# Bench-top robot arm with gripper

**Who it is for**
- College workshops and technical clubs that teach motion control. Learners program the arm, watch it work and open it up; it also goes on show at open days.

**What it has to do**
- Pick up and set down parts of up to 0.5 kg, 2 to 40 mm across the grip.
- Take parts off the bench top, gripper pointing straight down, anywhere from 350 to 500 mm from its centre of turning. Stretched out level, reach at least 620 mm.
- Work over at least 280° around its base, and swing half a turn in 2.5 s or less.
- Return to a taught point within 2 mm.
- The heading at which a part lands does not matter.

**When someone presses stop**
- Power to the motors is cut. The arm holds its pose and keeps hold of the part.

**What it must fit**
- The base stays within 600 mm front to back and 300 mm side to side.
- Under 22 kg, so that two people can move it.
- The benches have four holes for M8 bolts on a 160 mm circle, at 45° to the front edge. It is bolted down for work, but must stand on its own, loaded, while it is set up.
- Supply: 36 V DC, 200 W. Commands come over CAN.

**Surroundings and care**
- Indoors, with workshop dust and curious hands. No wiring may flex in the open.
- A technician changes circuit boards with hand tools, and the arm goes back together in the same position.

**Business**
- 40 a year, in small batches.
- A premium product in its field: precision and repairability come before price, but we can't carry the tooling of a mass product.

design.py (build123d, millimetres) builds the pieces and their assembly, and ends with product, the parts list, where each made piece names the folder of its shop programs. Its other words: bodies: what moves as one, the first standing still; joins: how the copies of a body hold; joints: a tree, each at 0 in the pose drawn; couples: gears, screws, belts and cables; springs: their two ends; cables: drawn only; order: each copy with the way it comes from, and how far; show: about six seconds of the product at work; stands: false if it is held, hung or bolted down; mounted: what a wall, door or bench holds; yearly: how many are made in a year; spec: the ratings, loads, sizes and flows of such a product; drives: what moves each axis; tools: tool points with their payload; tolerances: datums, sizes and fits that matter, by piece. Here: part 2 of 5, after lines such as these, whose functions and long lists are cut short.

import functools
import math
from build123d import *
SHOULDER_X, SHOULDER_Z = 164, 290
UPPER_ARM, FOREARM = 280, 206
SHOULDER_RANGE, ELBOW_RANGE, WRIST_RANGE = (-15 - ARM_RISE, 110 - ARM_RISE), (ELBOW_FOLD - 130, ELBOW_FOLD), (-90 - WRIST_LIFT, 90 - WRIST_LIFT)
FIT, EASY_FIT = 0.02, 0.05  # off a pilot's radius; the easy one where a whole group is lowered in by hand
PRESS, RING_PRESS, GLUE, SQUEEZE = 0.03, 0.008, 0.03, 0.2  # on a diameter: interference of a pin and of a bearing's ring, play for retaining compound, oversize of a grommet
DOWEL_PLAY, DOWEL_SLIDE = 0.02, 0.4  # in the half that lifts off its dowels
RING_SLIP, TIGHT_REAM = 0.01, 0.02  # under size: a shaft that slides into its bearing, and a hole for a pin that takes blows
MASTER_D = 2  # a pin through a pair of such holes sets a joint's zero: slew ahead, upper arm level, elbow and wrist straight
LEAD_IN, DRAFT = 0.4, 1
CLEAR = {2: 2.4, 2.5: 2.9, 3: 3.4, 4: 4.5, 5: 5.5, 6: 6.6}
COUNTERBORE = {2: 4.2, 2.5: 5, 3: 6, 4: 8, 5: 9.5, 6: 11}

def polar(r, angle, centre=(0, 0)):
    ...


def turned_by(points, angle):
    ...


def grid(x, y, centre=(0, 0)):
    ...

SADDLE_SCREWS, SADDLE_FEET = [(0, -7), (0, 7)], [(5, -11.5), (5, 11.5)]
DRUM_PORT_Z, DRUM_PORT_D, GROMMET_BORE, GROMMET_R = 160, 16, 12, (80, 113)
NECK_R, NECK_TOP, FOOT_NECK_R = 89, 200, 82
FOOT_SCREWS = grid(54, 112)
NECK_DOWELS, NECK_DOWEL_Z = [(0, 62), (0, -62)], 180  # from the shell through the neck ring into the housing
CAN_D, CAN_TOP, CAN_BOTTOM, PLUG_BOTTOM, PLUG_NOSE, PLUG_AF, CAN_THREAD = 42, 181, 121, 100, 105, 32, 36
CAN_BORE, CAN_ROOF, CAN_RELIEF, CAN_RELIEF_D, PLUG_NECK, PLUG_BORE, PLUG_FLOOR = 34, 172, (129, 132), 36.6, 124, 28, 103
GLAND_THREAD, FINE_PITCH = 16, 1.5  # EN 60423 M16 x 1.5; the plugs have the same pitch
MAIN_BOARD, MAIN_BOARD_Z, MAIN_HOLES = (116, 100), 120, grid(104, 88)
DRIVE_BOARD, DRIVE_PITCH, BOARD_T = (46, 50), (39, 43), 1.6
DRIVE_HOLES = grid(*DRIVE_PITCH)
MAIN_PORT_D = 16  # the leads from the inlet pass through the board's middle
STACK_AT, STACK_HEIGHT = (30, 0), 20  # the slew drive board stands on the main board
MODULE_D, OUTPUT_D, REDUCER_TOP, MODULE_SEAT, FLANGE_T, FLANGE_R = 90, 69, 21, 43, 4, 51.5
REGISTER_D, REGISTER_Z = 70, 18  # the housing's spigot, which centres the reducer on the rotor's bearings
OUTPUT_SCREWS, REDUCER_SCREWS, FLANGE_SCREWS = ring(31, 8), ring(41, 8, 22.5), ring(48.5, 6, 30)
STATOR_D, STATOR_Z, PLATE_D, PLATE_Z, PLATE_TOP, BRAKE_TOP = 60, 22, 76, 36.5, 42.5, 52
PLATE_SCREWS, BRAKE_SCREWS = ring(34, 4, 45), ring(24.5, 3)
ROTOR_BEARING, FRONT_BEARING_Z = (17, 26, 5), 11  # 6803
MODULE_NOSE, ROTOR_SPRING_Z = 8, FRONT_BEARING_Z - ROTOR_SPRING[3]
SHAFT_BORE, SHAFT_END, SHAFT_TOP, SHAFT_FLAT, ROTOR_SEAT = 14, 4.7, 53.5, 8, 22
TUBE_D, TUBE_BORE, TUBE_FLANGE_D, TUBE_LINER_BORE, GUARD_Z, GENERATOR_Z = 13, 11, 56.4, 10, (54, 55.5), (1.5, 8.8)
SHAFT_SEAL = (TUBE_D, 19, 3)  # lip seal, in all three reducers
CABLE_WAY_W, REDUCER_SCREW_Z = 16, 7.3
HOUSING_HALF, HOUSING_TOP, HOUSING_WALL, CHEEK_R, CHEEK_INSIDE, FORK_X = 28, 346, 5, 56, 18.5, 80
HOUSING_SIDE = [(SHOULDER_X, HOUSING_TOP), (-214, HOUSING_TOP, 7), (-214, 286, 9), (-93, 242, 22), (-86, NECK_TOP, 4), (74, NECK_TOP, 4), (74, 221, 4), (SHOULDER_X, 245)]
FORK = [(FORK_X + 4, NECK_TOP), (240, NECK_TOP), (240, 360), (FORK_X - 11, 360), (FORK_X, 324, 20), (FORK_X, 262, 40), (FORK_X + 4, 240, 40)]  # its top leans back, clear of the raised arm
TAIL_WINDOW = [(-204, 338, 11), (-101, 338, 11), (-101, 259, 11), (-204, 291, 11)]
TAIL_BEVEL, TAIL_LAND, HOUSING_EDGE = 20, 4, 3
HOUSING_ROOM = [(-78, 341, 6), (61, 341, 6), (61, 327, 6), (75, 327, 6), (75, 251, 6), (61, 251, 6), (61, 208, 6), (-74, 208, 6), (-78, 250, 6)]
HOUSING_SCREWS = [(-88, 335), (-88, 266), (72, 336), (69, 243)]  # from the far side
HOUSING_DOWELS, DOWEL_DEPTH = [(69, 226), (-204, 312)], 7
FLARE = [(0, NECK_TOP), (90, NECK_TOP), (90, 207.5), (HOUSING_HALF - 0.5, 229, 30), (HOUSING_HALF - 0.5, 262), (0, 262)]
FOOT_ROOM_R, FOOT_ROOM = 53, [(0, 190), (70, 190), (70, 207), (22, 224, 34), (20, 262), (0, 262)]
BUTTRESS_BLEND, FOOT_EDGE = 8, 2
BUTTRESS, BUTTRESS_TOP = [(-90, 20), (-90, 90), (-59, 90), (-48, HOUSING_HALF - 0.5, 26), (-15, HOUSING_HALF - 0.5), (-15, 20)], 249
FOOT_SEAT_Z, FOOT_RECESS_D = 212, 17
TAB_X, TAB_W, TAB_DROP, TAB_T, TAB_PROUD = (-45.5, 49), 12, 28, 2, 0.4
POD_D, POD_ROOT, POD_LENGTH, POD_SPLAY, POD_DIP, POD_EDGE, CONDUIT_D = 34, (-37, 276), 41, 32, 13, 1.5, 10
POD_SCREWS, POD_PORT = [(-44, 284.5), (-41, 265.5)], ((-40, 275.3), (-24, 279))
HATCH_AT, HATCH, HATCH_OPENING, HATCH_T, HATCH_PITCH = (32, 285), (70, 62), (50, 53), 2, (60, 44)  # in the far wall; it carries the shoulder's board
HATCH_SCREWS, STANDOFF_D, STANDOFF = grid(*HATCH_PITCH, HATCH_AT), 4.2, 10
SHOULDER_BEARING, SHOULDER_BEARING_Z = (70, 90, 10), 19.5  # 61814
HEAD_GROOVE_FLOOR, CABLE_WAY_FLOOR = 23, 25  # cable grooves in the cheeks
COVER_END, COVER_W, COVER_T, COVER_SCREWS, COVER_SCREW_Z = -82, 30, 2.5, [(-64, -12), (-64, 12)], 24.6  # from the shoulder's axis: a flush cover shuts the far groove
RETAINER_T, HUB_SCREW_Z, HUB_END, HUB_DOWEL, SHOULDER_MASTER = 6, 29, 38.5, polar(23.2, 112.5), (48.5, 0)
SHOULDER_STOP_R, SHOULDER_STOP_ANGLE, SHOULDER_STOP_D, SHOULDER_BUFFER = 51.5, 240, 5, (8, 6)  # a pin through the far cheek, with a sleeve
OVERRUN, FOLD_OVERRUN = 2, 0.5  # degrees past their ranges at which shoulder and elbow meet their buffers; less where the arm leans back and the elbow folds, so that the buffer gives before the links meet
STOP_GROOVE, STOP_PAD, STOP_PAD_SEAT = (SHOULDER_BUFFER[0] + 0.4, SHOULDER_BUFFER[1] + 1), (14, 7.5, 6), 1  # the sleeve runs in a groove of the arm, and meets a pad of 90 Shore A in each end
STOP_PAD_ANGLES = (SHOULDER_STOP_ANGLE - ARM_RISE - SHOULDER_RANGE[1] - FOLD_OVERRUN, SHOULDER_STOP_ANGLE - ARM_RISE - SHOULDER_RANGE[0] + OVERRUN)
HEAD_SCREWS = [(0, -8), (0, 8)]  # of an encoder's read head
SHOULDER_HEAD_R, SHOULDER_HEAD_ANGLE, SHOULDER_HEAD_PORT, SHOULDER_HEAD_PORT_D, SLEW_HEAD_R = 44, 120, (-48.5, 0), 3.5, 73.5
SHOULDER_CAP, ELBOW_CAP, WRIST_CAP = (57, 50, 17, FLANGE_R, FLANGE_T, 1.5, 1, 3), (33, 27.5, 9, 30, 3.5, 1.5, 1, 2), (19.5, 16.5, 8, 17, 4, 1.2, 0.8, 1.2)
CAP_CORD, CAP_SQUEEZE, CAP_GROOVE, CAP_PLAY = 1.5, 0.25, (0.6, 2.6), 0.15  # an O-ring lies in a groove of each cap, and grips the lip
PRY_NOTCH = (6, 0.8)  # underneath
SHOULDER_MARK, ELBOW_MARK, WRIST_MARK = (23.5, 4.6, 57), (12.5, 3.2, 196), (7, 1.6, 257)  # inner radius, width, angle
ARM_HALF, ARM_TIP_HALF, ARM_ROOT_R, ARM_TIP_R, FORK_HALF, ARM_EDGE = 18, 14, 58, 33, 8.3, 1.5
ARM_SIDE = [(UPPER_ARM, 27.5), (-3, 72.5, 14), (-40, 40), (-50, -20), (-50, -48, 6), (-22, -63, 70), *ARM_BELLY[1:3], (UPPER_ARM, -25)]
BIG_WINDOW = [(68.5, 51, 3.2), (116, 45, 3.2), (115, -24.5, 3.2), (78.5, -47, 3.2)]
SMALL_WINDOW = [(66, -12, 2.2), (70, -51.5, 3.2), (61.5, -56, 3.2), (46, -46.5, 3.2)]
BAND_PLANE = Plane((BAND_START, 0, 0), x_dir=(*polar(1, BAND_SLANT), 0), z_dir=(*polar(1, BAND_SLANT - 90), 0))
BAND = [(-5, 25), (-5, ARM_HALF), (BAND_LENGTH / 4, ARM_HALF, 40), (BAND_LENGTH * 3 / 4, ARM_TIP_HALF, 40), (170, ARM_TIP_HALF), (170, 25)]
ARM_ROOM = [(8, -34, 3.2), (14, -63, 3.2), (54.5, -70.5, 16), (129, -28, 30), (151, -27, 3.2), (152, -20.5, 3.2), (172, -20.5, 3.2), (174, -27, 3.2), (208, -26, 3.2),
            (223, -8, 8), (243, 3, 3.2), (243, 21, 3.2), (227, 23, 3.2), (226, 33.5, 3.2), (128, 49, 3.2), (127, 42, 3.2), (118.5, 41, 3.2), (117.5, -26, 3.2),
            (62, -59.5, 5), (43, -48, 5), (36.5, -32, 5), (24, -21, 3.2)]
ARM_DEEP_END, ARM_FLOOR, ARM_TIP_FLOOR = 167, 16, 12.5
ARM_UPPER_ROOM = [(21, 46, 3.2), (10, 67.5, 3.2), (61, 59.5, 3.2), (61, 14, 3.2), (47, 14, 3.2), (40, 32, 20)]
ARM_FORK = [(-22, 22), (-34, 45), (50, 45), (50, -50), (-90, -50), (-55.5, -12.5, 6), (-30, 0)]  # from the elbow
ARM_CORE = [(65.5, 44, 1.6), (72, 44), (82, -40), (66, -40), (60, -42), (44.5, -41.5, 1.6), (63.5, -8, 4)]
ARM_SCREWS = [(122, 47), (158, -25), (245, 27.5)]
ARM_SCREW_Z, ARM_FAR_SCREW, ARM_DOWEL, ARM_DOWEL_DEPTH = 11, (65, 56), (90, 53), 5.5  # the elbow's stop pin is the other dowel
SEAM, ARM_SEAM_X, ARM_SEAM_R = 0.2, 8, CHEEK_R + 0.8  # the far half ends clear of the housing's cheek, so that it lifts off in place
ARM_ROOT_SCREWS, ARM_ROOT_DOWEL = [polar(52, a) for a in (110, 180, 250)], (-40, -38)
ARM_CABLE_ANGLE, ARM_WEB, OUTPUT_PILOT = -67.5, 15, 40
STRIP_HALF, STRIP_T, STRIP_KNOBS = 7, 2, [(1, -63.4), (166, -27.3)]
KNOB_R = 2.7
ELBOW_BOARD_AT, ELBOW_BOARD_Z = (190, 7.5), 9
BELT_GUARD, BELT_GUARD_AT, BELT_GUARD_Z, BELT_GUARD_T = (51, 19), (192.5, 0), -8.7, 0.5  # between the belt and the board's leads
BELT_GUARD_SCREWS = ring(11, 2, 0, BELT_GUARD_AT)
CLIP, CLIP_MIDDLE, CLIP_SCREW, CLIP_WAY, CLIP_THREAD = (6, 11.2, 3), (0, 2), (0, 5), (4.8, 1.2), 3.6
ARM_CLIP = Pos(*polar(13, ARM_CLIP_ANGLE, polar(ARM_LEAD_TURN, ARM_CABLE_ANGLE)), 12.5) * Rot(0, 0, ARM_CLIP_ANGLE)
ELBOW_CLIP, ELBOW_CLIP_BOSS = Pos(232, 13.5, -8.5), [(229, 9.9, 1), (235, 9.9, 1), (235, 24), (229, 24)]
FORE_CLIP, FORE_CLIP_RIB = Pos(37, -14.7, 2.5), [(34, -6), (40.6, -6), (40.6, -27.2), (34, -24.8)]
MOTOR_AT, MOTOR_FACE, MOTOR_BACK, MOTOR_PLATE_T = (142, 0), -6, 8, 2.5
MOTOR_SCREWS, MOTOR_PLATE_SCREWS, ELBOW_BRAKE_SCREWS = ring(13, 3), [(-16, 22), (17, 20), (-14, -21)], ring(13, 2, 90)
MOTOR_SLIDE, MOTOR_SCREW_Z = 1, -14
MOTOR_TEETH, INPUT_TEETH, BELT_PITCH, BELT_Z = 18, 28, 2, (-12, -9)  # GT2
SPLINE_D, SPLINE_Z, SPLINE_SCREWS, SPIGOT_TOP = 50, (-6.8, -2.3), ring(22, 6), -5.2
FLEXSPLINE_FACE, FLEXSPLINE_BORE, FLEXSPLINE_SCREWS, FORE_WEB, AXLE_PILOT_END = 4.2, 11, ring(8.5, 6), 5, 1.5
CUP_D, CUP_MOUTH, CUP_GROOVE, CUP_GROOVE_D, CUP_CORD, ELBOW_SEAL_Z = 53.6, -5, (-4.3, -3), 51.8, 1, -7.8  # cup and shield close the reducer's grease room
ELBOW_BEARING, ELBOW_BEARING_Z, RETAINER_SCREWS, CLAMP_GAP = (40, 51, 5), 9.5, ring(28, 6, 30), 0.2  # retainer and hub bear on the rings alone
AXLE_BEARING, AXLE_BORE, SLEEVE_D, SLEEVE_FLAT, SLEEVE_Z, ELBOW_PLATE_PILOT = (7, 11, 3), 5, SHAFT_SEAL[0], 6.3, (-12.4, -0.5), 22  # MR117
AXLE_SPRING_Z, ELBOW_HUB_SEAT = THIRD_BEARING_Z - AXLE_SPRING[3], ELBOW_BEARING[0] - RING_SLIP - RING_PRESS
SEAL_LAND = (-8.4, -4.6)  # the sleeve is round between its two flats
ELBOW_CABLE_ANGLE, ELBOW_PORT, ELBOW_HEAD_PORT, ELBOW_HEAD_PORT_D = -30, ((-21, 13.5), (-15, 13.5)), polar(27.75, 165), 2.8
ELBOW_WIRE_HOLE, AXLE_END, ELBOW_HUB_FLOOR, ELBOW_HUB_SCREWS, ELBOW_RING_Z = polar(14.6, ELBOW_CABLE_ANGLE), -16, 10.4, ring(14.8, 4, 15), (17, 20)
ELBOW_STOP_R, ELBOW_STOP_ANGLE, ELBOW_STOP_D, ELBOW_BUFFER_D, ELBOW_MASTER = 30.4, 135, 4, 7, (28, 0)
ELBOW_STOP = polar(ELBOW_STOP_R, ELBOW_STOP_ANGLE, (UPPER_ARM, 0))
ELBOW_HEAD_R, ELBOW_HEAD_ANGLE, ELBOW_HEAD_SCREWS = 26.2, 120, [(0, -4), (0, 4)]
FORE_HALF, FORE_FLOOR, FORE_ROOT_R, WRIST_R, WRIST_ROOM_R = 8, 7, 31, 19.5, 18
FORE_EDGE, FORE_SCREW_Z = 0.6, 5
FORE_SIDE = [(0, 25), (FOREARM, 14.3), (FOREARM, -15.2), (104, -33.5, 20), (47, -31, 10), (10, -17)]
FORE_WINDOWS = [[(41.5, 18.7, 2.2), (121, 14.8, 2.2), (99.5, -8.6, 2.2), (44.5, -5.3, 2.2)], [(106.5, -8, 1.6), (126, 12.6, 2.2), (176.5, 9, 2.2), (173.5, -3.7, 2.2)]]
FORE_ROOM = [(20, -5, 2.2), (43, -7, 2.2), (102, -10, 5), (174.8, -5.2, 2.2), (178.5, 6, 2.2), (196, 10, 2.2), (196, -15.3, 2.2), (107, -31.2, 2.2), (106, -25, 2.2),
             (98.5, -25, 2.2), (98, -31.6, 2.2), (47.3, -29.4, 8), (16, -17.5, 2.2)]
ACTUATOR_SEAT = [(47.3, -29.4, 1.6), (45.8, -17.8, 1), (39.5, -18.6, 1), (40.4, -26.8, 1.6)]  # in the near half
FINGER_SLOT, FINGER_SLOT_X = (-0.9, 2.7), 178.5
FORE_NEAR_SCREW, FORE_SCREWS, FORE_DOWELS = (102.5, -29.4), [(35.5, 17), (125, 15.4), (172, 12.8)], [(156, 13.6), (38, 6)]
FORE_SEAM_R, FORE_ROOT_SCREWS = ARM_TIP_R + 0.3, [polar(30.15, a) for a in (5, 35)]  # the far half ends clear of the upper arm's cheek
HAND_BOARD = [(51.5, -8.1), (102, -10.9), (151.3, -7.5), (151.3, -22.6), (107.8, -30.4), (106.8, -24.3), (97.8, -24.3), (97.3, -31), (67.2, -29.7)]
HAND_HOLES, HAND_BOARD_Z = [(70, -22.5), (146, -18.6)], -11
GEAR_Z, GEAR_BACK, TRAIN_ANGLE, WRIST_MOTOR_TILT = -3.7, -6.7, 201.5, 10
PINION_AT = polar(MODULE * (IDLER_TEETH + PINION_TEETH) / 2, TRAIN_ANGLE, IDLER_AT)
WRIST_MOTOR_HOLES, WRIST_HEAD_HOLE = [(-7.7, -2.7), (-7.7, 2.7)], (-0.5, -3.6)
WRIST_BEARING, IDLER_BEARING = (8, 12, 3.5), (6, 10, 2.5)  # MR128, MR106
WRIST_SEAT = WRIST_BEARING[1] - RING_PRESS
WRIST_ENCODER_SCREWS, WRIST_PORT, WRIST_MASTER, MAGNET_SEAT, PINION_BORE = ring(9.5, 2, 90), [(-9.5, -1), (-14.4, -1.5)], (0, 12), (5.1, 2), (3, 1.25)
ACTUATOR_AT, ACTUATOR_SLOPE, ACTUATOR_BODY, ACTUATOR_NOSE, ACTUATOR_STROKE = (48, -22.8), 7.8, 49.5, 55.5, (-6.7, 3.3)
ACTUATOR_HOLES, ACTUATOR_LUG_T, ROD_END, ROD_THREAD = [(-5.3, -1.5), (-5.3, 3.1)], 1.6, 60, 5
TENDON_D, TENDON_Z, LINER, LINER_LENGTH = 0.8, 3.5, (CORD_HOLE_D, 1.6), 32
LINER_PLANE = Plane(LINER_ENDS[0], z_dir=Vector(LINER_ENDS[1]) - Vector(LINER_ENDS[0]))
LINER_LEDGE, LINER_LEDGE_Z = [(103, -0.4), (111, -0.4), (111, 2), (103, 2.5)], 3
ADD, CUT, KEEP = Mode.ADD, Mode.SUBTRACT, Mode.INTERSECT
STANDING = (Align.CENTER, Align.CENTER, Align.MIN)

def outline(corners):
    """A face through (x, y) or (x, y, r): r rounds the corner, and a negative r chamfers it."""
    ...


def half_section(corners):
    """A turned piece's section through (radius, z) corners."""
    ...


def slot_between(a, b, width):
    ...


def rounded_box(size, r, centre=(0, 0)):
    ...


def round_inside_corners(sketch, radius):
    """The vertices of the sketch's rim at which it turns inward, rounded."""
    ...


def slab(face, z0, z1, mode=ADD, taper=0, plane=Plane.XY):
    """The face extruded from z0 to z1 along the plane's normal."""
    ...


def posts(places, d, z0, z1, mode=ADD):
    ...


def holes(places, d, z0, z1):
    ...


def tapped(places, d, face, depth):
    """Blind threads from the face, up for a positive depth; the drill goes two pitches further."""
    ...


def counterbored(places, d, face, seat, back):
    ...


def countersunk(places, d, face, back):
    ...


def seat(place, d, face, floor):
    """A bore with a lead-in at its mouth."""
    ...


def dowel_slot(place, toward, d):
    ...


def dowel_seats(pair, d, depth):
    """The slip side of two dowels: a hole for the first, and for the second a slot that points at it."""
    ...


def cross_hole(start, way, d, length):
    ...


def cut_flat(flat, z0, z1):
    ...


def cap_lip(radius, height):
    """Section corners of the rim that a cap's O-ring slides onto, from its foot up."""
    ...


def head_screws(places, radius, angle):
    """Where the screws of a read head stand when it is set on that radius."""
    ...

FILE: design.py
def make_can():
    """Hangs under the shelf and turns the drum's cable up into the gland; its port faces +x, and its plug comes off to free the connector."""
    with BuildPart() as can:
        revolve(half_section([(CAN_THREAD / 2, CAN_BOTTOM, -0.5), (CAN_D / 2, CAN_BOTTOM, -0.8), (CAN_D / 2, CAN_TOP, -0.5), (GLAND_THREAD / 2, CAN_TOP, -0.5), (GLAND_THREAD / 2, CAN_ROOF),
                              (CAN_BORE / 2, CAN_ROOF), (CAN_BORE / 2, CAN_RELIEF[1]), (CAN_RELIEF_D / 2, CAN_RELIEF[1]), (CAN_RELIEF_D / 2, CAN_RELIEF[0]), (CAN_THREAD / 2, CAN_RELIEF[0])]), Axis.Z)
        cross_hole((12, 0, DRUM_PORT_Z), (1, 0, 0), DRUM_PORT_D, 12)
    return can.part


def make_can_plug():
    with BuildPart() as plug:
        revolve(half_section([(0, PLUG_BOTTOM), (14.5, PLUG_BOTTOM), (18.4, PLUG_NOSE), (18.4, CAN_BOTTOM), (CAN_BORE / 2, CAN_BOTTOM), (CAN_BORE / 2, PLUG_NECK),
                              (CAN_THREAD / 2, PLUG_NECK), (CAN_THREAD / 2, CAN_RELIEF[0], -1), (PLUG_BORE / 2, CAN_RELIEF[0]), (PLUG_BORE / 2, PLUG_FLOOR), (0, PLUG_FLOOR)]), Axis.Z)
        with BuildSketch(Plane.XY.offset(PLUG_BOTTOM)):
            Circle(CAN_D / 2)
            RegularPolygon(PLUG_AF / 2, 6, major_radius=False, mode=CUT)
        extrude(amount=CAN_BOTTOM - PLUG_BOTTOM - 1.5, mode=CUT)
    return plug.part


def board(plan, mounts, d):
    with BuildPart() as pcb:
        slab(plan, 0, BOARD_T)
        holes(mounts, d, 0, BOARD_T)
    return pcb.part


def make_main_board():
    with BuildPart() as pcb:
        add(board(rounded_box(MAIN_BOARD, 3), MAIN_HOLES + SADDLE_FEET, 3.2))
        holes(grid(*DRIVE_PITCH, STACK_AT), 2.7, 0, BOARD_T)
        holes([(0, 0)], MAIN_PORT_D, 0, BOARD_T)
    return pcb.part


def make_drive_board():
    return board(rounded_box(DRIVE_BOARD, 3), DRIVE_HOLES, 2.7)


def make_hand_board():
    return board(outline([(x, y, 2) for x, y in HAND_BOARD]), HAND_HOLES, 2.2)


# ================================================================ drive module
def cable_way(x):
    return outline([(-60, -CABLE_WAY_W / 2), (x, -CABLE_WAY_W / 2, 4.5), (x, CABLE_WAY_W / 2, 4.5), (-60, CABLE_WAY_W / 2)])


def make_motor_housing():
    seat_r, register = ROTOR_BEARING[1] / 2, (REGISTER_D - RING_SLIP) / 2
    lip = [(r, MODULE_SEAT + z, *c) for r, z, *c in cap_lip(FLANGE_R, FLANGE_T)]
    with BuildPart() as housing:
        revolve(half_section([
            (11.7, MODULE_NOSE), (16, MODULE_NOSE, -0.5), (16, REGISTER_Z), (register, REGISTER_Z, -LEAD_IN), (register, REDUCER_TOP), (MODULE_D / 2 - EASY_FIT, REDUCER_TOP, -LEAD_IN),
            (MODULE_D / 2 - EASY_FIT, MODULE_SEAT), *lip, (PLATE_D / 2, MODULE_SEAT + FLANGE_T, -LEAD_IN), (PLATE_D / 2, PLATE_Z), (STATOR_D / 2 + FIT, PLATE_Z, -LEAD_IN), (STATOR_D / 2 + FIT, STATOR_Z),
            (27, STATOR_Z), (27, STATOR_Z - 1), (seat_r, STATOR_Z - 1, -LEAD_IN), (seat_r, ROTOR_SPRING_Z), (11.7, ROTOR_SPRING_Z)]), Axis.Z)
        tapped(REDUCER_SCREWS, 3, REDUCER_TOP, 7.2)
        tapped(PLATE_SCREWS, 3, PLATE_Z, -7)
        holes(FLANGE_SCREWS, CLEAR[3], MODULE_SEAT, MODULE_SEAT + FLANGE_T)
        slab(cable_way(-33), 29, MODULE_SEAT + FLANGE_T, CUT)
    return housing.part


def make_end_plate():
    """Its bearing locates the rotor."""
    r, seat_r, floor = (PLATE_D - RING_SLIP) / 2, (ROTOR_BEARING[1] - RING_PRESS) / 2, PLATE_Z + ROTOR_BEARING[2]
    with BuildPart() as plate:
        revolve(half_section([(seat_r, PLATE_Z, -LEAD_IN), (r, PLATE_Z, -LEAD_IN), (r, PLATE_TOP, -LEAD_IN), (11.7, PLATE_TOP), (11.7, floor), (seat_r, floor)]), Axis.Z)
        holes(PLATE_SCREWS, CLEAR[3], PLATE_Z, PLATE_TOP)
        holes(BRAKE_SCREWS, 2.5, PLATE_Z, PLATE_TOP)
        slab(cable_way(-22), PLATE_Z, PLATE_TOP, CUT)
    return plate.part


def make_rotor_shaft():
    r, shoulder = (ROTOR_BEARING[0] + RING_PRESS) / 2, FRONT_BEARING_Z + ROTOR_BEARING[2]
    with BuildPart() as shaft:
        revolve(half_section([(SHAFT_BORE / 2, SHAFT_END), (r, SHAFT_END, -LEAD_IN), (r, shoulder), (9.8, shoulder), (9.8, STATOR_Z - 1), (12.5, STATOR_Z - 1), (12.5, STATOR_Z + 1), (ROTOR_SEAT / 2 - FIT, STATOR_Z + 1),
                              (ROTOR_SEAT / 2 - FIT, PLATE_Z - 1, -LEAD_IN), (9.8, PLATE_Z - 1), (9.8, PLATE_Z), (r, PLATE_Z), (r, SHAFT_TOP, -LEAD_IN), (SHAFT_BORE / 2, SHAFT_TOP)]), Axis.Z)
        cut_flat(SHAFT_FLAT, 0, GENERATOR_Z[1])
        cut_flat(SHAFT_FLAT, PLATE_TOP + 0.3, SHAFT_TOP)
    return shaft.part


def make_wire_tube():
    """Keeps the cables off the rotor shaft. Its flange is bonded into the reducer's output, and the wave generator's seal runs on it: so it closes the grease room."""
    top = GUARD_Z[1]
    with BuildPart() as tube:
        revolve(half_section([(TUBE_BORE / 2, 0, -0.8), (TUBE_FLANGE_D / 2, 0), (TUBE_FLANGE_D / 2, 1.2), (TUBE_D / 2, 1.2), (TUBE_D / 2, top, -0.3), (TUBE_BORE / 2, top, -0.4)]), Axis.Z)
    return tube.part


def make_rotor_guard():
    """Covers the shaft's end and the encoder's ring, where the cables leave the wire tube, and backs the tube's free end."""
    low, top = GUARD_Z
    with BuildPart() as guard:
        posts([(0, 0)], 57, low, top)
        holes([(0, 0)], TUBE_D + 0.3, low, top)
        holes(BRAKE_SCREWS, CLEAR[2.5], low, top)
    return guard.part


# ================================================================ shoulder housing
UPRIGHT = Plane((0, 0, 0), x_dir=(1, 0, 0), z_dir=(0, 1, 0))  # in the housing's side view, the plane of the floor


def housing_side():
    with BuildSketch() as side:
        add(outline(HOUSING_SIDE))
        with Locations((SHOULDER_X, SHOULDER_Z)):
            Circle(CHEEK_R)
    return round_inside_corners(side.sketch, 6)


END_VIEW = Plane((0, 0, 0), x_dir=(0, 0, 1), z_dir=(-1, 0, 0))


def rim_of(builder, r):
    """The edges in which a flare meets the upright round of that radius."""
    return builder.edges().filter_by(lambda e: e.geom_type != GeomType.CIRCLE and (e @ 0.5).Z > 1 and abs(math.hypot((e @ 0.5).X, (e @ 0.5).Z) - r) < 0.01)


def housing_rooms():
    """What the core leaves open: the room for board and cables, and the bell of the foot."""
    with BuildPart() as room:
        slab(outline(HOUSING_ROOM), 0, HOUSING_HALF - HOUSING_WALL, taper=1.5)
        fillet(room.edges().group_by(Axis.Z)[-1], 3)
    with BuildPart() as bell:
        slab(outline(FOOT_ROOM), -100, 100, plane=END_VIEW)
        with Locations(UPRIGHT):
            posts([(0, 0)], 2 * FOOT_ROOM_R, 190, 270, KEEP)
        fillet(rim_of(bell, FOOT_ROOM_R), 3)
    return [room.part, bell.part]


@functools.cache
def housing_casting():
    """The near half, z from the joint face, before the fork is opened."""
    with BuildPart() as foot:
        slab(outline([(x, -z, *r) for x, z, *r in BUTTRESS]), NECK_TOP, FLARE[-1][1], plane=UPRIGHT)
        slab(outline(FLARE), -100, 100, plane=END_VIEW)
        fillet(foot.edges().filter_by(lambda e: all(abs(v) > 1e-3 for v in e @ 1 - e @ 0)), BUTTRESS_BLEND)
        with Locations(UPRIGHT):
            posts([(0, 0)], 2 * FOOT_NECK_R, NECK_TOP, 270, KEEP)
        fillet(rim_of(foot, FOOT_NECK_R), FOOT_EDGE)
        slab(outline([(HOUSING_HALF - 2, 270), (HOUSING_HALF - 2, BUTTRESS_TOP), (90, BUTTRESS_TOP - 2), (90, 270)]), -100, 100, CUT, plane=END_VIEW)
    with BuildPart() as half:
        slab(housing_side(), 0, HOUSING_HALF, taper=DRAFT)
        fillet(half.edges().group_by(Axis.Z)[-1], HOUSING_EDGE)
        slab(outline(TAIL_WINDOW), HOUSING_HALF, TAIL_LAND, CUT, taper=TAIL_BEVEL)
        slab(tail_land(), TAIL_LAND, 0, CUT, taper=2)
        add(foot.part)
        add(housing_rooms(), mode=CUT)
    return half.part


def tail_land():
    """The tail's window where it is narrowest."""
    return Face(outline(TAIL_WINDOW).outer_wire().offset_2d(-(HOUSING_HALF - TAIL_LAND) * math.tan(math.radians(TAIL_BEVEL))))


def on_shoulder(places):
    return [(SHOULDER_X + x, SHOULDER_Z + y) for x, y in places]


@functools.cache
def housing_half():
    """What both halves share."""
    with BuildPart() as half:
        add(housing_casting())
        slab(outline(FORK), 0, CHEEK_INSIDE, CUT)
        holes(on_shoulder(FLANGE_SCREWS), 3, CHEEK_INSIDE, HOUSING_HALF)
        holes(POD_SCREWS, CLEAR[3], 20, HOUSING_HALF)
        slab(slot_between(*POD_PORT, 9), 20, HOUSING_HALF, CUT)
        for x in TAB_X:
            left, right, low = x - TAB_W / 2 - 0.2, x + TAB_W / 2 + 0.2, HOUSING_TOP - TAB_DROP - 0.2
            slab(outline([(left, low, 3.2), (right, low, 3.2), (right, 360), (left, 360)]), HOUSING_HALF - TAB_T, HOUSING_HALF, CUT)
            slab(outline([(left, HOUSING_TOP - TAB_T, 3.2), (right, HOUSING_TOP - TAB_T, 3.2), (right, 360), (left, 360)]), 0, HOUSING_HALF, CUT)
        with Locations(UPRIGHT):
            mine = [(x, y) for x, y in FOOT_SCREWS if y < 0]
            holes(mine, CLEAR[6], NECK_TOP, FOOT_SEAT_Z)
            holes(mine, FOOT_RECESS_D, FOOT_SEAT_Z, 250)
    return half.part


def make_near_housing():
    centre, port = on_shoulder([(0, 0), SHOULDER_HEAD_PORT])
    with BuildPart() as half:
        add(housing_half())
        seat(centre, MODULE_D, HOUSING_HALF, CHEEK_INSIDE)
        holes(on_shoulder([SHOULDER_MASTER]), MASTER_D, CHEEK_INSIDE, HOUSING_HALF)
        slab(slot_between((72, SHOULDER_Z), (port[0] - 1.3, SHOULDER_Z), 6.5), 0, HEAD_GROOVE_FLOOR, CUT)
        holes([port], SHOULDER_HEAD_PORT_D, CHEEK_INSIDE, HOUSING_HALF)
        tapped(HOUSING_SCREWS, 4, 0, 11.2)
        dowel_seats(HOUSING_DOWELS, 4, DOWEL_DEPTH)
        with Locations(UPRIGHT):
            holes(NECK_DOWELS[1:], 5 + DOWEL_PLAY, NECK_TOP, NECK_TOP + DOWEL_DEPTH)
    return half.part


def cover_plan(play):
    """From the shoulder's axis; it runs out in the module's seat."""
    return rounded_box((-COVER_END + 2 * play, COVER_W + 2 * play), 3 + play, (COVER_END / 2, 0))


def make_far_housing():
    centre = (SHOULDER_X, SHOULDER_Z)
    with BuildPart() as half:
        add(housing_half().mirror(Plane.XY))
        seat(centre, MODULE_D, -HOUSING_HALF, -CHEEK_INSIDE)
        slab(slot_between((76, SHOULDER_Z), centre, CABLE_WAY_W), 0, -CABLE_WAY_FLOOR, CUT)
        slab(Pos(*centre) * cover_plan(0.2), -CHEEK_INSIDE, -CHEEK_INSIDE - COVER_T, CUT)
        counterbored(on_shoulder(COVER_SCREWS), 2.5, -HOUSING_HALF, -COVER_SCREW_Z, -CHEEK_INSIDE)
        counterbored(HOUSING_SCREWS, 4, -HOUSING_HALF - 6, -20, 0)
        holes(HOUSING_DOWELS, 4, 0, -DOWEL_DEPTH)
        slab(dowel_slot(*NECK_DOWELS, 5), NECK_TOP, NECK_TOP + DOWEL_DEPTH, CUT, plane=UPRIGHT)
        slab(rounded_box(HATCH, 3.2, HATCH_AT), -HOUSING_HALF, HATCH_T - HOUSING_HALF, CUT)
        slab(rounded_box(HATCH_OPENING, 3.2, HATCH_AT), -HOUSING_HALF, -20, CUT)
        holes(HATCH_SCREWS, 2.5, -HOUSING_HALF, -20)
        holes([polar(SHOULDER_STOP_R, SHOULDER_STOP_ANGLE, centre)], SHOULDER_STOP_D - TIGHT_REAM, -CHEEK_INSIDE, -HOUSING_HALF)
    return half.part


def make_groove_cover():
    """Keeps the leads in the far cheek's groove, away from the upper arm; its screws are reached from outside."""
    with BuildPart() as cover:
        slab(cover_plan(0), 0, COVER_T)
        holes([(0, 0)], MODULE_D + 0.6, 0, COVER_T)
        holes(COVER_SCREWS, 2.5, 0, COVER_T)
    return cover.part


def make_hatch():
    """z inward from its outer face."""
    with BuildPart() as hatch:
        slab(rounded_box([side - 0.6 for side in HATCH], 3), 0, HATCH_T)
        countersunk(grid(*HATCH_PITCH), 2.5, 0, HATCH_T)
        holes(DRIVE_HOLES, STANDOFF_D, 0, HATCH_T)
    return hatch.part


def pod_plane(side):
    """In the housing's side view: the pod's outer end, z along its axis toward the wall; side 1 is the near one."""
    splay, dip = math.radians(POD_SPLAY), math.radians(POD_DIP)
    way = Vector(math.cos(splay) * math.cos(dip), math.sin(dip), -side * math.sin(splay) * math.cos(dip))
    return Plane(Vector(*POD_ROOT, side * HOUSING_HALF) - way * POD_LENGTH, x_dir=Vector(0, 1, 0).cross(way), z_dir=way)


def pod(side):
    r = POD_D / 2
    wall = pod_plane(side).location.inverse() * Pos(0, 0, side * HOUSING_HALF)
    with BuildPart() as body:
        revolve(half_section([(CONDUIT_D / 2 + 0.15, 0), (r - 4, 0), (r, 4, 4), (r, 6.5), (r - 0.6, 7.1), (r, 7.7), (r, 90), (CONDUIT_D / 2 + 0.15, 90)]), Axis.Z)
        with Locations(wall):
            posts([POD_ROOT], 200, 0, -side * 80, CUT)
        chamfer(body.edges().filter_by(GeomType.ELLIPSE), POD_EDGE)
        with Locations(wall):
            holes(POD_SCREWS, 2.3, 0, side * 10)
    return body.part


def make_near_pod():
    return pod(1)


def make_far_pod():
    return pod(-1)


def make_tab():
    """Lies in a recess over the housing's top edge; z down from its top, y from the joint face."""
    inner, outer, half, drop = HOUSING_HALF - TAB_T + 0.05, HOUSING_HALF + TAB_PROUD, TAB_W / 2, TAB_DROP + TAB_PROUD
    with BuildPart() as tab:
        slab(outline([(-half, 0), (half, 0), (half, 0.4), (half - 2.2, TAB_T + 0.3), (2.2 - half, TAB_T + 0.3), (-half, 0.4)]), -0.1, -inner, plane=Plane.XZ)
        slab(outline([(-half, 0), (half, 0), (half, drop, 3.2), (-half, drop, 3.2)]), -inner, -outer, plane=Plane.XZ)
    return tab.part


def make_shoulder_retainer():
    """Carries cap and read head; the bearing's outer ring floats under it."""
    with BuildPart() as retainer:
        revolve(half_section([(MODULE_D / 2 + FIT, 0, -LEAD_IN), *cap_lip(FLANGE_R, RETAINER_T), (41.5, RETAINER_T, -0.5), (41.5, 2), (MODULE_D / 2 + FIT, 2)]), Axis.Z)
        holes(FLANGE_SCREWS, CLEAR[3], 0, RETAINER_T)
        holes([SHOULDER_HEAD_PORT], SHOULDER_HEAD_PORT_D, 0, RETAINER_T)
        holes([SHOULDER_MASTER], MASTER_D + 0.4, 0, RETAINER_T)
        holes(head_screws(HEAD_SCREWS, SHOULDER_HEAD_R, SHOULDER_HEAD_ANGLE), 2, 0, RETAINER_T)
    return retainer.part


def make_shoulder_hub():
    """The upper arm's trunnion in the near bearing; the output screws pass through it, and a dowel clocks its cable notch."""
    r, collar = (SHOULDER_BEARING[0] + RING_PRESS) / 2, SHOULDER_BEARING_Z + SHOULDER_BEARING[2]
    with BuildPart() as hub:
        revolve(half_section([(17, ARM_WEB + 1), (OUTPUT_PILOT / 2 - FIT, ARM_WEB + 1, -LEAD_IN), (OUTPUT_PILOT / 2 - FIT, ARM_HALF), (r, ARM_HALF, -LEAD_IN), (r, collar), (37, collar),
                              (37, HUB_END - 4), (r, HUB_END - 4), (r, HUB_END, -LEAD_IN), (26, HUB_END, -0.5), (26, ARM_HALF + 4, 1), (17, ARM_HALF + 4)]), Axis.Z)
        counterbored(OUTPUT_SCREWS, 3, HUB_END, HUB_SCREW_Z, ARM_HALF)
        holes([HUB_DOWEL], 3, ARM_HALF, ARM_HALF + 4)
        slab(slot_between((0, 0), polar(30, ARM_CABLE_ANGLE), 7), ARM_WEB, ARM_HALF, CUT)
    return hub.part


def cap_groove_d(lip):
    return 2 * (lip + CAP_CORD - CAP_SQUEEZE)


def cap(outside, disc, height, lip, lip_height, floor, disc_t, edge):
    """Pushes on, and holds by the O-ring in its groove; z from the face that it covers."""
    bore, groove, (low, high), inside = lip + CAP_PLAY, cap_groove_d(lip) / 2, CAP_GROOVE, height - disc_t - floor
    with BuildPart() as body:
        revolve(half_section([(bore, 0, -0.2), (outside, 0, -0.5), (outside, height, edge), (disc + 0.2, height), (disc + 0.2, height - disc_t), (0, height - disc_t), (0, inside), (bore, inside),
                              (bore, high), (groove, high), (groove, low), (bore, low)]), Axis.Z)
        with Locations((outside, 0, 0)):
            Box(16, *PRY_NOTCH, align=STANDING, mode=CUT)
    return body.part


def disc(size, mark):
    """The face of a cap, with its slot."""
    start, width, angle = mark
    with BuildPart() as face:
        posts([(0, 0)], 2 * size[1], 0, size[6])
        slab(outline([(start, -width / 2), (60, -width / 2), (60, width / 2), (start, width / 2)]), 0, size[6], CUT)
    return face.part


def make_shoulder_cap():
    return cap(*SHOULDER_CAP)


def make_elbow_cap():
    return cap(*ELBOW_CAP)


def make_wrist_cap():
    return cap(*WRIST_CAP)


def make_shoulder_disc():
    return disc(SHOULDER_CAP, SHOULDER_MARK)


def make_elbow_disc():
    return disc(ELBOW_CAP, ELBOW_MARK)

def make_wrist_disc():
    return disc(WRIST_CAP, WRIST_MARK)


# ================================================================ upper arm
def on_elbow(places):
    return [(UPPER_ARM + x, y, *r) for x, y, *r in places]


def on_motor(places):
    return [(MOTOR_AT[0] + x, MOTOR_AT[1] + y) for x, y in places]


def link_side(corners, circles, radius):
    with BuildSketch() as side:
        add(outline(corners))
        for centre, r in circles:
            with Locations(centre):
                Circle(r)
    return round_inside_corners(side.sketch, radius)


def arm_side():
    return link_side(ARM_SIDE, [((0, 0), ARM_ROOT_R), ((UPPER_ARM, 0), ARM_TIP_R)], 8.5)


def strip_plan(play):
    """The band under the upper arm, with a knob at each end that the halves trap."""
    edge, start, end = outline(ARM_SIDE).outer_wire(), STRIP_KNOBS[0][0] - 1.5 - play, STRIP_KNOBS[1][0] + 1.5 + play
    with BuildSketch() as plan:
        add(outline([(start, -90), (end, -90), (end, -20), (start, -20)]))
        add(Face(edge.offset_2d(-STRIP_T - play)), mode=CUT)
        if not play:
            add(Face(edge), mode=KEEP)
        with Locations(*STRIP_KNOBS):
            Circle(KNOB_R + play)
    return plan.sketch


@functools.cache
def arm_half():
    """What both halves share, as the near one has it."""
    with BuildPart() as half:
        slab(arm_side(), 0, ARM_HALF)
        slab(outline(BAND), -80, 80, CUT, plane=BAND_PLANE)
        for window in (BIG_WINDOW, SMALL_WINDOW):
            slab(outline(window), 0, ARM_HALF, CUT)
        top = half.faces().filter_by(lambda f: f.normal_at().Z > 0.5)
        chamfer([e for e in top.edges() if sum(e in f.edges() for f in top) == 1], ARM_EDGE)
        slab(outline(ARM_ROOM), 0, ARM_TIP_FLOOR, CUT)
        with BuildSketch() as deep:
            add(outline(ARM_ROOM))
            add(outline([(0, -80), (ARM_DEEP_END, -80), (ARM_DEEP_END, 80), (0, 80)]), mode=KEEP)
            fillet(deep.vertices().group_by(Axis.X)[-1], 3.2)
        extrude(amount=ARM_FLOOR, mode=CUT)
        slab(outline(ARM_UPPER_ROOM), 0, ARM_FLOOR, CUT)
        slab(outline(on_elbow(ARM_FORK)), 0, FORK_HALF, CUT)
        holes([(UPPER_ARM, 0)], 2 * FORE_ROOT_R + 2, 0, FORK_HALF)
        holes([ELBOW_STOP], ELBOW_BUFFER_D + 2, 0, FORK_HALF)
        slab(strip_plan(0.2), 0, STRIP_HALF + 0.1, CUT)
        slab(Face(outline(ARM_CORE).outer_wire().offset_2d(0.2)), 0, STRIP_HALF + 0.1, CUT)
    return half.part


def clip_screw(clip):
    return tuple((clip * Pos(*CLIP_SCREW)).position)[:2]


def make_lead_clip():
    length, width, height = CLIP
    with BuildPart() as clip:
        slab(rounded_box((length, width), 0.5, CLIP_MIDDLE), 0, height)
        Box(length, *CLIP_WAY, align=STANDING, mode=CUT)
        holes([CLIP_SCREW], CLEAR[2], 0, height)
    return clip.part


def make_near_upper_arm():
    elbow, port = (UPPER_ARM, 0), on_elbow([ELBOW_HEAD_PORT])[0]
    mounts = grid(*DRIVE_PITCH, ELBOW_BOARD_AT)
    with BuildPart() as half:
        add(arm_half())
        holes([(0, 0)], MODULE_D + 2, 0, ARM_WEB - 1.5)
        posts([(0, 0)], MODULE_D - 8, ARM_WEB - 1.5, ARM_HALF)
        seat((0, 0), OUTPUT_D, ARM_WEB - 1.5, ARM_WEB)
        seat((0, 0), OUTPUT_PILOT, ARM_HALF, ARM_WEB)
        holes(OUTPUT_SCREWS, CLEAR[3], ARM_WEB, ARM_HALF)
        holes([HUB_DOWEL], 3.1, ARM_WEB, ARM_HALF)
        holes([SHOULDER_MASTER], MASTER_D, ARM_HALF - 2.5, ARM_HALF)
        slab(slot_between((0, 0), polar(50, ARM_CABLE_ANGLE), 7), 0, ARM_HALF, CUT)
        counterbored(ARM_SCREWS + ARM_ROOT_SCREWS, 2.5, ARM_HALF, ARM_SCREW_Z, 0)
        tapped([ARM_FAR_SCREW], 2.5, 0, 6)
        holes([ELBOW_STOP], ELBOW_STOP_D, FORK_HALF, ARM_TIP_HALF)
        slab(dowel_slot(ARM_DOWEL, ELBOW_STOP, 3), 0, ARM_DOWEL_DEPTH, CUT)
        holes([ARM_ROOT_DOWEL], 3 + DOWEL_PLAY, 0, ARM_DOWEL_DEPTH)
        posts(mounts, 5.5, ELBOW_BOARD_Z, ARM_TIP_FLOOR + 0.5)
        tapped(mounts, 2.5, ELBOW_BOARD_Z, 3.2)
        slab(rounded_box(CLIP[:2], 1, CLIP_MIDDLE), 0, ARM_FLOOR - ARM_CLIP.position.Z, plane=Plane(ARM_CLIP))
        tapped([clip_screw(ARM_CLIP)], 2, ARM_CLIP.position.Z, CLIP_THREAD)
        seat(elbow, ELBOW_BEARING[1], ARM_TIP_HALF, ELBOW_BEARING_Z)
        holes([elbow], ELBOW_BEARING[1] - 3.6, FORK_HALF, ARM_TIP_HALF)
        holes(on_elbow(RETAINER_SCREWS), 2, FORK_HALF, ARM_TIP_HALF)
        holes(on_elbow([ELBOW_MASTER]), MASTER_D, FORK_HALF, ARM_TIP_HALF)
        slab(slot_between((238, 9), (port[0] - 1.2, port[1]), 3.6), 0, ARM_TIP_FLOOR, CUT)
        holes([port], ELBOW_HEAD_PORT_D, FORK_HALF, ARM_TIP_HALF)
    return half.part


def pulley_radius(teeth):
    """To the tips of the teeth: the pitch line lies 0.254 outside them."""
    return teeth * BELT_PITCH / math.pi / 2 - 0.254


def arm_root_plan(play):
    x = ARM_SEAM_X + play
    return link_side([(-80, -80), (x, -80), (x, 80), (-80, 80)], [((0, 0), ARM_SEAM_R + play)], 3.2 - play)


def stop_sweep(width):
    """From the pin, as its sleeve meets a pad, to the centre of a round end of this width at the pad's back."""
    return math.degrees((STOP_PAD[0] + (SHOULDER_BUFFER[0] - width) / 2) / SHOULDER_STOP_R)


def make_arm_root():
    """The part of the far side that stays behind the housing's cheek; the shoulder's buffer runs in its groove."""
    beyond = stop_sweep(STOP_GROOVE[0])
    with BuildPart() as root:
        add(arm_half().mirror(Plane.XY))
        slab(arm_root_plan(0), 0, -ARM_HALF, KEEP)
        holes([(0, 0)], MODULE_D + 2, 0, -ARM_HALF)
        with BuildSketch(Plane.XY.offset(-ARM_HALF)):
            SlotArc(Edge.make_circle(SHOULDER_STOP_R, start_angle=STOP_PAD_ANGLES[0] - beyond, end_angle=STOP_PAD_ANGLES[1] + beyond), STOP_GROOVE[0])
        extrude(amount=STOP_GROOVE[1], mode=CUT)
        tapped(ARM_ROOT_SCREWS, 2.5, 0, -6)
        holes([ARM_ROOT_DOWEL], 3, 0, -ARM_DOWEL_DEPTH)
    return root.part


def make_stop_pad():
    """Lies in an end of the arm root's groove, with room to bulge; the buffer's sleeve meets the seat in its front."""
    _, width, thickness = STOP_PAD
    with BuildPart() as pad:
        with BuildSketch():
            SlotArc(Edge.make_circle(SHOULDER_STOP_R, start_angle=0, end_angle=stop_sweep(width)), width)
            with Locations((SHOULDER_STOP_R, 0)):
                Rectangle(2 * width, SHOULDER_BUFFER[0] - 2 * STOP_PAD_SEAT, mode=CUT)
                Circle(SHOULDER_BUFFER[0] / 2, mode=CUT)
        extrude(amount=thickness / 2, both=True)
    return pad.part


def make_far_upper_arm():
    """The cover of motor, belt and board; the motor slides in its slots to tension the belt."""
    elbow = (UPPER_ARM, 0)
    with BuildPart() as half:
        add(arm_half().mirror(Plane.XY))
        slab(arm_root_plan(SEAM), 0, -ARM_HALF, CUT)
        tapped(ARM_SCREWS, 2.5, 0, -6)
        holes([ARM_DOWEL], 3, 0, -ARM_DOWEL_DEPTH)
        holes([ELBOW_STOP], ELBOW_STOP_D - TIGHT_REAM, -FORK_HALF, -ARM_TIP_HALF)
        posts(BELT_GUARD_SCREWS, 5, BELT_GUARD_Z, -ARM_TIP_FLOOR - 0.5)
        tapped(BELT_GUARD_SCREWS, 2, BELT_GUARD_Z, -3.3)
        counterbored([ARM_FAR_SCREW], 2.5, -ARM_HALF, -ARM_SCREW_Z, 0)
        for x, y in on_motor(MOTOR_PLATE_SCREWS):
            ends = (x - MOTOR_SLIDE, y), (x + MOTOR_SLIDE, y)
            slab(slot_between(*ends, 7), MOTOR_FACE - MOTOR_PLATE_T, -ARM_FLOOR - 0.5)
            slab(slot_between(*ends, 3.2), 0, -ARM_HALF, CUT)
            slab(slot_between(*ends, COUNTERBORE[2.5]), MOTOR_SCREW_Z, -ARM_HALF, CUT)
        posts([elbow], SPLINE_D + 3, -FORK_HALF, SPIGOT_TOP)
        seat(elbow, SPLINE_D, SPIGOT_TOP, -FORK_HALF)
        seat(elbow, ELBOW_PLATE_PILOT, -ARM_TIP_HALF, -FORK_HALF)
        holes(on_elbow(SPLINE_SCREWS), CLEAR[3], -FORK_HALF, -ARM_TIP_HALF)
        for side in (-1, 1):
            slab(slot_between((205, side * 7.3), (UPPER_ARM - 1, side * 8.4), 4.4), 0, -ARM_TIP_FLOOR, CUT)
        slab(slot_between((238, ELBOW_PORT[0][1]), on_elbow(ELBOW_PORT)[0], 4.2), 0, -ARM_TIP_FLOOR, CUT)
        for ends in (ELBOW_PORT, (ELBOW_PORT[1], (0, 0))):
            slab(slot_between(*on_elbow(ends), 4.2), 0, -ARM_TIP_HALF, CUT)
        slab(outline(ELBOW_CLIP_BOSS), ELBOW_CLIP.position.Z, -ARM_TIP_FLOOR)
        tapped([clip_screw(ELBOW_CLIP)], 2, ELBOW_CLIP.position.Z, -CLIP_THREAD)
    return half.part


def make_arm_strip():
    with BuildPart() as strip:
        slab(strip_plan(0), -STRIP_HALF, STRIP_HALF)
    return strip.part


def make_arm_core():
    """The dark middle layer between the upper arm's windows."""
    with BuildPart() as core:
        slab(outline(ARM_CORE), -STRIP_HALF, STRIP_HALF)
        for window in (BIG_WINDOW, SMALL_WINDOW):
            slab(outline(window), -STRIP_HALF, STRIP_HALF, CUT)
    return core.part


def make_motor_plate():
    with BuildPart() as plate:
        slab(outline([(-23, 27, 4), (-20, -25.5, 4), (-7, -25.5, 4), (20, -12, 6), (24, 25, 4)]), 0, MOTOR_PLATE_T)
        holes([(0, 0)], 15, 0, MOTOR_PLATE_T)
        countersunk(MOTOR_SCREWS, 2, 0, MOTOR_PLATE_T)
        holes(MOTOR_PLATE_SCREWS, 2.5, 0, MOTOR_PLATE_T)
    return plate.part


def make_belt_guard():
    with BuildPart() as guard:
        slab(rounded_box(BELT_GUARD, 3, BELT_GUARD_AT), 0, BELT_GUARD_T)
        holes(BELT_GUARD_SCREWS, CLEAR[2], 0, BELT_GUARD_T)
    return guard.part


def make_grease_shield():
    """Lies under the circular spline and parts the reducer from the belt; its seal runs on the sleeve."""
    r, top, seal_r = SPLINE_D / 2 - FIT, ELBOW_SEAL_Z + SHAFT_SEAL[2], SHAFT_SEAL[1] / 2
    with BuildPart() as shield:
        revolve(half_section([(8, -FORK_HALF), (r, -FORK_HALF, -0.3), (r, SPLINE_Z[0]), (18, SPLINE_Z[0]), (18, SPLINE_Z[0] - 0.4), (seal_r + 1, SPLINE_Z[0] - 0.4), (seal_r + 1, top),
                              (seal_r, top, -0.3), (seal_r, ELBOW_SEAL_Z), (8, ELBOW_SEAL_Z)]), Axis.Z)
        holes(SPLINE_SCREWS, CLEAR[3], -FORK_HALF, SPLINE_Z[0])
    return shield.part


def make_grease_cup():
    """Turns with the forearm, clamped under the flexspline; its O-ring runs on the circular spline."""
    r, groove, (low, high) = SPLINE_D / 2 + 0.15, CUP_GROOVE_D / 2, CUP_GROOVE
    with BuildPart() as cup:
        revolve(half_section([(FLEXSPLINE_BORE / 2, FLEXSPLINE_FACE), (r, FLEXSPLINE_FACE), (r, high), (groove, high), (groove, low), (r, low), (r, CUP_MOUTH, -0.3), (CUP_D / 2, CUP_MOUTH),
                              (CUP_D / 2, FORE_WEB, -0.3), (FLEXSPLINE_BORE / 2, FORE_WEB)]), Axis.Z)
        holes(FLEXSPLINE_SCREWS, CLEAR[3], FLEXSPLINE_FACE, FORE_WEB)
    return cup.part


def make_elbow_plate():
    """Closes the far cheek and carries the axle's far bearing; z outward from the cheek."""
    height, seat_r, pilot, floor = ELBOW_CAP[4], AXLE_BEARING[1] / 2, (ELBOW_PLATE_PILOT - RING_SLIP) / 2, -AXLE_SPRING_Z - ARM_TIP_HALF
    with BuildPart() as plate:
        revolve(half_section([(seat_r, -1.2, -0.3), (pilot, -1.2, -LEAD_IN), (pilot, 0), *cap_lip(ELBOW_CAP[3], height), (4.5, height, -0.2), (4.5, floor), (seat_r, floor)]), Axis.Z)
        counterbored(SPLINE_SCREWS, 3, height, 2, 0)
        slab(slot_between(*[(x, -y) for x, y in ELBOW_PORT], 4.2), 0, height, CUT)
    return plate.part


def make_elbow_retainer():
    """Clamps the crossed roller's outer ring, and stands clear of the cheek; z from the cheek."""
    height, r, proud = ELBOW_CAP[4], ELBOW_BEARING[1] / 2 + 0.1, ELBOW_BEARING_Z + ELBOW_BEARING[2] - ARM_TIP_HALF
    foot, *lip = cap_lip(ELBOW_CAP[3], height)
    with BuildPart() as retainer:
        revolve(half_section([(23.6, proud), (r, proud), (r, CLAMP_GAP), (foot[0], CLAMP_GAP), *lip, (23.6, height)]), Axis.Z)
        holes([*RETAINER_SCREWS, ELBOW_MASTER], CLEAR[2], 0, height)
        holes([ELBOW_HEAD_PORT], ELBOW_HEAD_PORT_D, 0, height)
        holes(head_screws(ELBOW_HEAD_SCREWS, ELBOW_HEAD_R, ELBOW_HEAD_ANGLE), 2, 0, height)
    return retainer.part


def make_elbow_hub():
    """Clamps the crossed roller's inner ring to the forearm, and stands clear of its web."""
    r, foot, collar, (low, top) = (ELBOW_BEARING[0] - RING_SLIP) / 2, FORE_HALF + CLAMP_GAP, ELBOW_BEARING_Z + ELBOW_BEARING[2], ELBOW_RING_Z
    with BuildPart() as hub:
        revolve(half_section([(11.7, foot), (r, foot, -0.3), (r, collar), (22.3, collar), (22.3, low), (r - FIT, low), (r - FIT, top, -LEAD_IN),
                              (17.5, top), (17.5, ELBOW_HUB_FLOOR), (11.7, ELBOW_HUB_FLOOR)]), Axis.Z)
        holes(ELBOW_HUB_SCREWS, CLEAR[2], foot, ELBOW_HUB_FLOOR)
        slab(slot_between((0, 0), ELBOW_WIRE_HOLE, 5), foot, ELBOW_HUB_FLOOR, CUT)
    return hub.part


def make_elbow_axle():
    """Hollow, for the wires; pressed into the forearm. Its collar centres the flexspline on the three bearings of the wave generator, which slide on."""
    r, root, pilot = (AXLE_BEARING[0] - RING_SLIP) / 2, (AXLE_BEARING[0] + PRESS) / 2, (FLEXSPLINE_BORE - RING_SLIP) / 2
    with BuildPart() as axle:
        revolve(half_section([(AXLE_BORE / 2, AXLE_END, -0.3), (r, AXLE_END, -0.3), (r, SLEEVE_Z[1]), (4.1, SLEEVE_Z[1]), (4.1, AXLE_PILOT_END), (pilot, AXLE_PILOT_END, -0.3), (pilot, FORE_WEB),
                              (root, FORE_WEB), (root, FORE_HALF, -0.3), (AXLE_BORE / 2, FORE_HALF, -0.3)]), Axis.Z)
    return axle.part


def make_elbow_sleeve():
    """Joins the belt's pulley to the wave generator."""
    (low, high), r, width = SLEEVE_Z, (AXLE_BEARING[1] - RING_PRESS) / 2, AXLE_BEARING[2]
    with BuildPart() as sleeve:
        revolve(half_section([(r, low, -0.2), ((SLEEVE_D - GLUE) / 2, low, -0.3), ((SLEEVE_D - GLUE) / 2, high, -0.3), (r, high, -0.2), (r, high - width), (4.9, high - width), (4.9, low + width), (r, low + width)]), Axis.Z)
        cut_flat(SLEEVE_FLAT - GLUE / 2, low, SEAL_LAND[0])
        cut_flat(SLEEVE_FLAT - GLUE / 2, SEAL_LAND[1], high)
    return sleeve.part


# ================================================================ forearm
def on_wrist(places):
    return [(FOREARM + x, y) for x, y in places]


def on_wrist_motor(places):
    return [(PINION_AT[0] + x, PINION_AT[1] + y) for x, y in turned_by(places, WRIST_MOTOR_TILT)]


def on_actuator(places):
    return [(ACTUATOR_AT[0] + x, ACTUATOR_AT[1] + y) for x, y in turned_by(places, ACTUATOR_SLOPE)]


def forearm_side():
    return link_side(FORE_SIDE, [((0, 0), FORE_ROOT_R), ((FOREARM, 0), WRIST_R)], 6.5)


def stop_notch(more=0):
    """In the rim of the forearm's root; its ends meet the elbow's buffer."""
    beyond = OVERRUN + more + math.degrees(math.asin(ELBOW_BUFFER_D / 2 / ELBOW_STOP_R))
    start, sweep, r = ELBOW_STOP_ANGLE - beyond, ELBOW_RANGE[1] - ELBOW_RANGE[0] + 2 * beyond - OVERRUN + FOLD_OVERRUN, ELBOW_STOP_R - ELBOW_BUFFER_D / 2 - 0.5
    with BuildSketch() as notch:
        add(outline([(0, 0), *[polar(60, start + sweep * k / 4) for k in range(5)]]))
        Circle(r, mode=CUT)
        fillet(notch.vertices().sort_by_distance((0, 0))[:2], 1.6)
    return notch.sketch


def forearm_half(room):
    """What both halves share, as the near one has it."""
    wrist, (bore, outside, width) = (FOREARM, 0), WRIST_BEARING
    with BuildPart() as half:
        slab(forearm_side(), 0, FORE_HALF)
        for window in FORE_WINDOWS:
            slab(outline(window), 0, FORE_HALF, CUT)
        chamfer(half.edges().group_by(Axis.Z)[-1], FORE_EDGE)
        with Locations((*wrist, FORE_HALF)):
            add(Solid.revolve(half_section([(0, 0), *cap_lip(WRIST_CAP[3], WRIST_CAP[4]), (0, WRIST_CAP[4])]), 360, Axis.Z))
        slab(outline(room), 0, FORE_FLOOR, CUT)
        holes([wrist], 2 * WRIST_ROOM_R, 0, FORE_FLOOR)
        seat(wrist, WRIST_SEAT, FORE_FLOOR, FORE_FLOOR + width + 0.1)
        holes([wrist], outside - 1.6, FORE_FLOOR, FORE_HALF + WRIST_CAP[4])
    return half.part


def finger_slot():
    return outline([(FINGER_SLOT_X, -30), (240, -30), (240, 30), (FINGER_SLOT_X, 30)])


def make_near_forearm():
    """Carries the claw's actuator with its cord, and the wrist's encoder."""
    r, boss = ELBOW_BEARING[0] / 2, FORE_HALF + WRIST_CAP[4]
    with BuildPart() as half:
        add(forearm_half([*FORE_ROOM[:-2], *ACTUATOR_SEAT, FORE_ROOM[-1]]))
        slab(finger_slot(), 0, FINGER_SLOT[1], CUT)
        holes([(0, 0)], SPLINE_D + 4, 0, FORE_WEB)
        slab(stop_notch(), 0, FORE_HALF, CUT)
        posts([(0, 0)], 2 * r + 4.6, FORE_HALF, ELBOW_BEARING_Z)
        holes([(0, 0)], ELBOW_HUB_SEAT, FORE_HALF, ELBOW_BEARING_Z)
        holes([(0, 0)], AXLE_BEARING[0], FORE_WEB, FORE_HALF)
        holes(FLEXSPLINE_SCREWS, CLEAR[3], FORE_WEB, FORE_HALF)
        holes(ELBOW_HUB_SCREWS, 2, FORE_WEB, FORE_HALF)
        holes([ELBOW_MASTER], MASTER_D, FORE_HALF - 1.8, FORE_HALF)
        slab(slot_between(ELBOW_WIRE_HOLE, polar(30, ELBOW_CABLE_ANGLE), 5), 0, FORE_FLOOR, CUT)
        slab(slot_between(ELBOW_WIRE_HOLE, polar(16.5, ELBOW_CABLE_ANGLE), 5), 0, FORE_HALF, CUT)
        counterbored([FORE_NEAR_SCREW], 2, FORE_HALF, FORE_SCREW_Z, 0)
        countersunk(on_wrist_motor([WRIST_HEAD_HOLE]), 2, FORE_HALF, FORE_FLOOR)
        tapped(FORE_SCREWS + FORE_ROOT_SCREWS + on_actuator(ACTUATOR_HOLES), 2, 0, 5.6)
        holes(FORE_DOWELS, 2, 0, 4.5)
        slab(outline(FORE_CLIP_RIB), FORE_CLIP.position.Z, FORE_FLOOR)
        tapped([clip_screw(FORE_CLIP)], 2, FORE_CLIP.position.Z, CLIP_THREAD)
        slab(outline(on_actuator(LINER_LEDGE)), 0, FORE_FLOOR)
        slab(slot_between(*on_actuator([tuple(LINER_PLANE.from_local_coords((0, 0, z)))[:2] for z in (0, LINER_LENGTH / 2)]), LINER[1] + GLUE), 0, LINER_LEDGE_Z, CUT)
        holes(on_wrist(WRIST_ENCODER_SCREWS), 2, FORE_FLOOR, boss)
        slab(slot_between(*on_wrist(WRIST_PORT), 3.2), FORE_FLOOR, boss, CUT)
    return half.part


def make_forearm_root():
    """The part of the far side that stays behind the upper arm's cheek, round the reducer."""
    with BuildPart() as root:
        add(forearm_half(FORE_ROOM).mirror(Plane.XY))
        posts([(0, 0)], 2 * FORE_SEAM_R, 0, -FORE_HALF, KEEP)
        holes([(0, 0)], SPLINE_D + 4, 0, -FORE_HALF)
        slab(stop_notch(3), 0, -FORE_HALF, CUT)
        counterbored(FORE_ROOT_SCREWS, 2, -FORE_HALF, -FORE_SCREW_Z, 0)
    return root.part
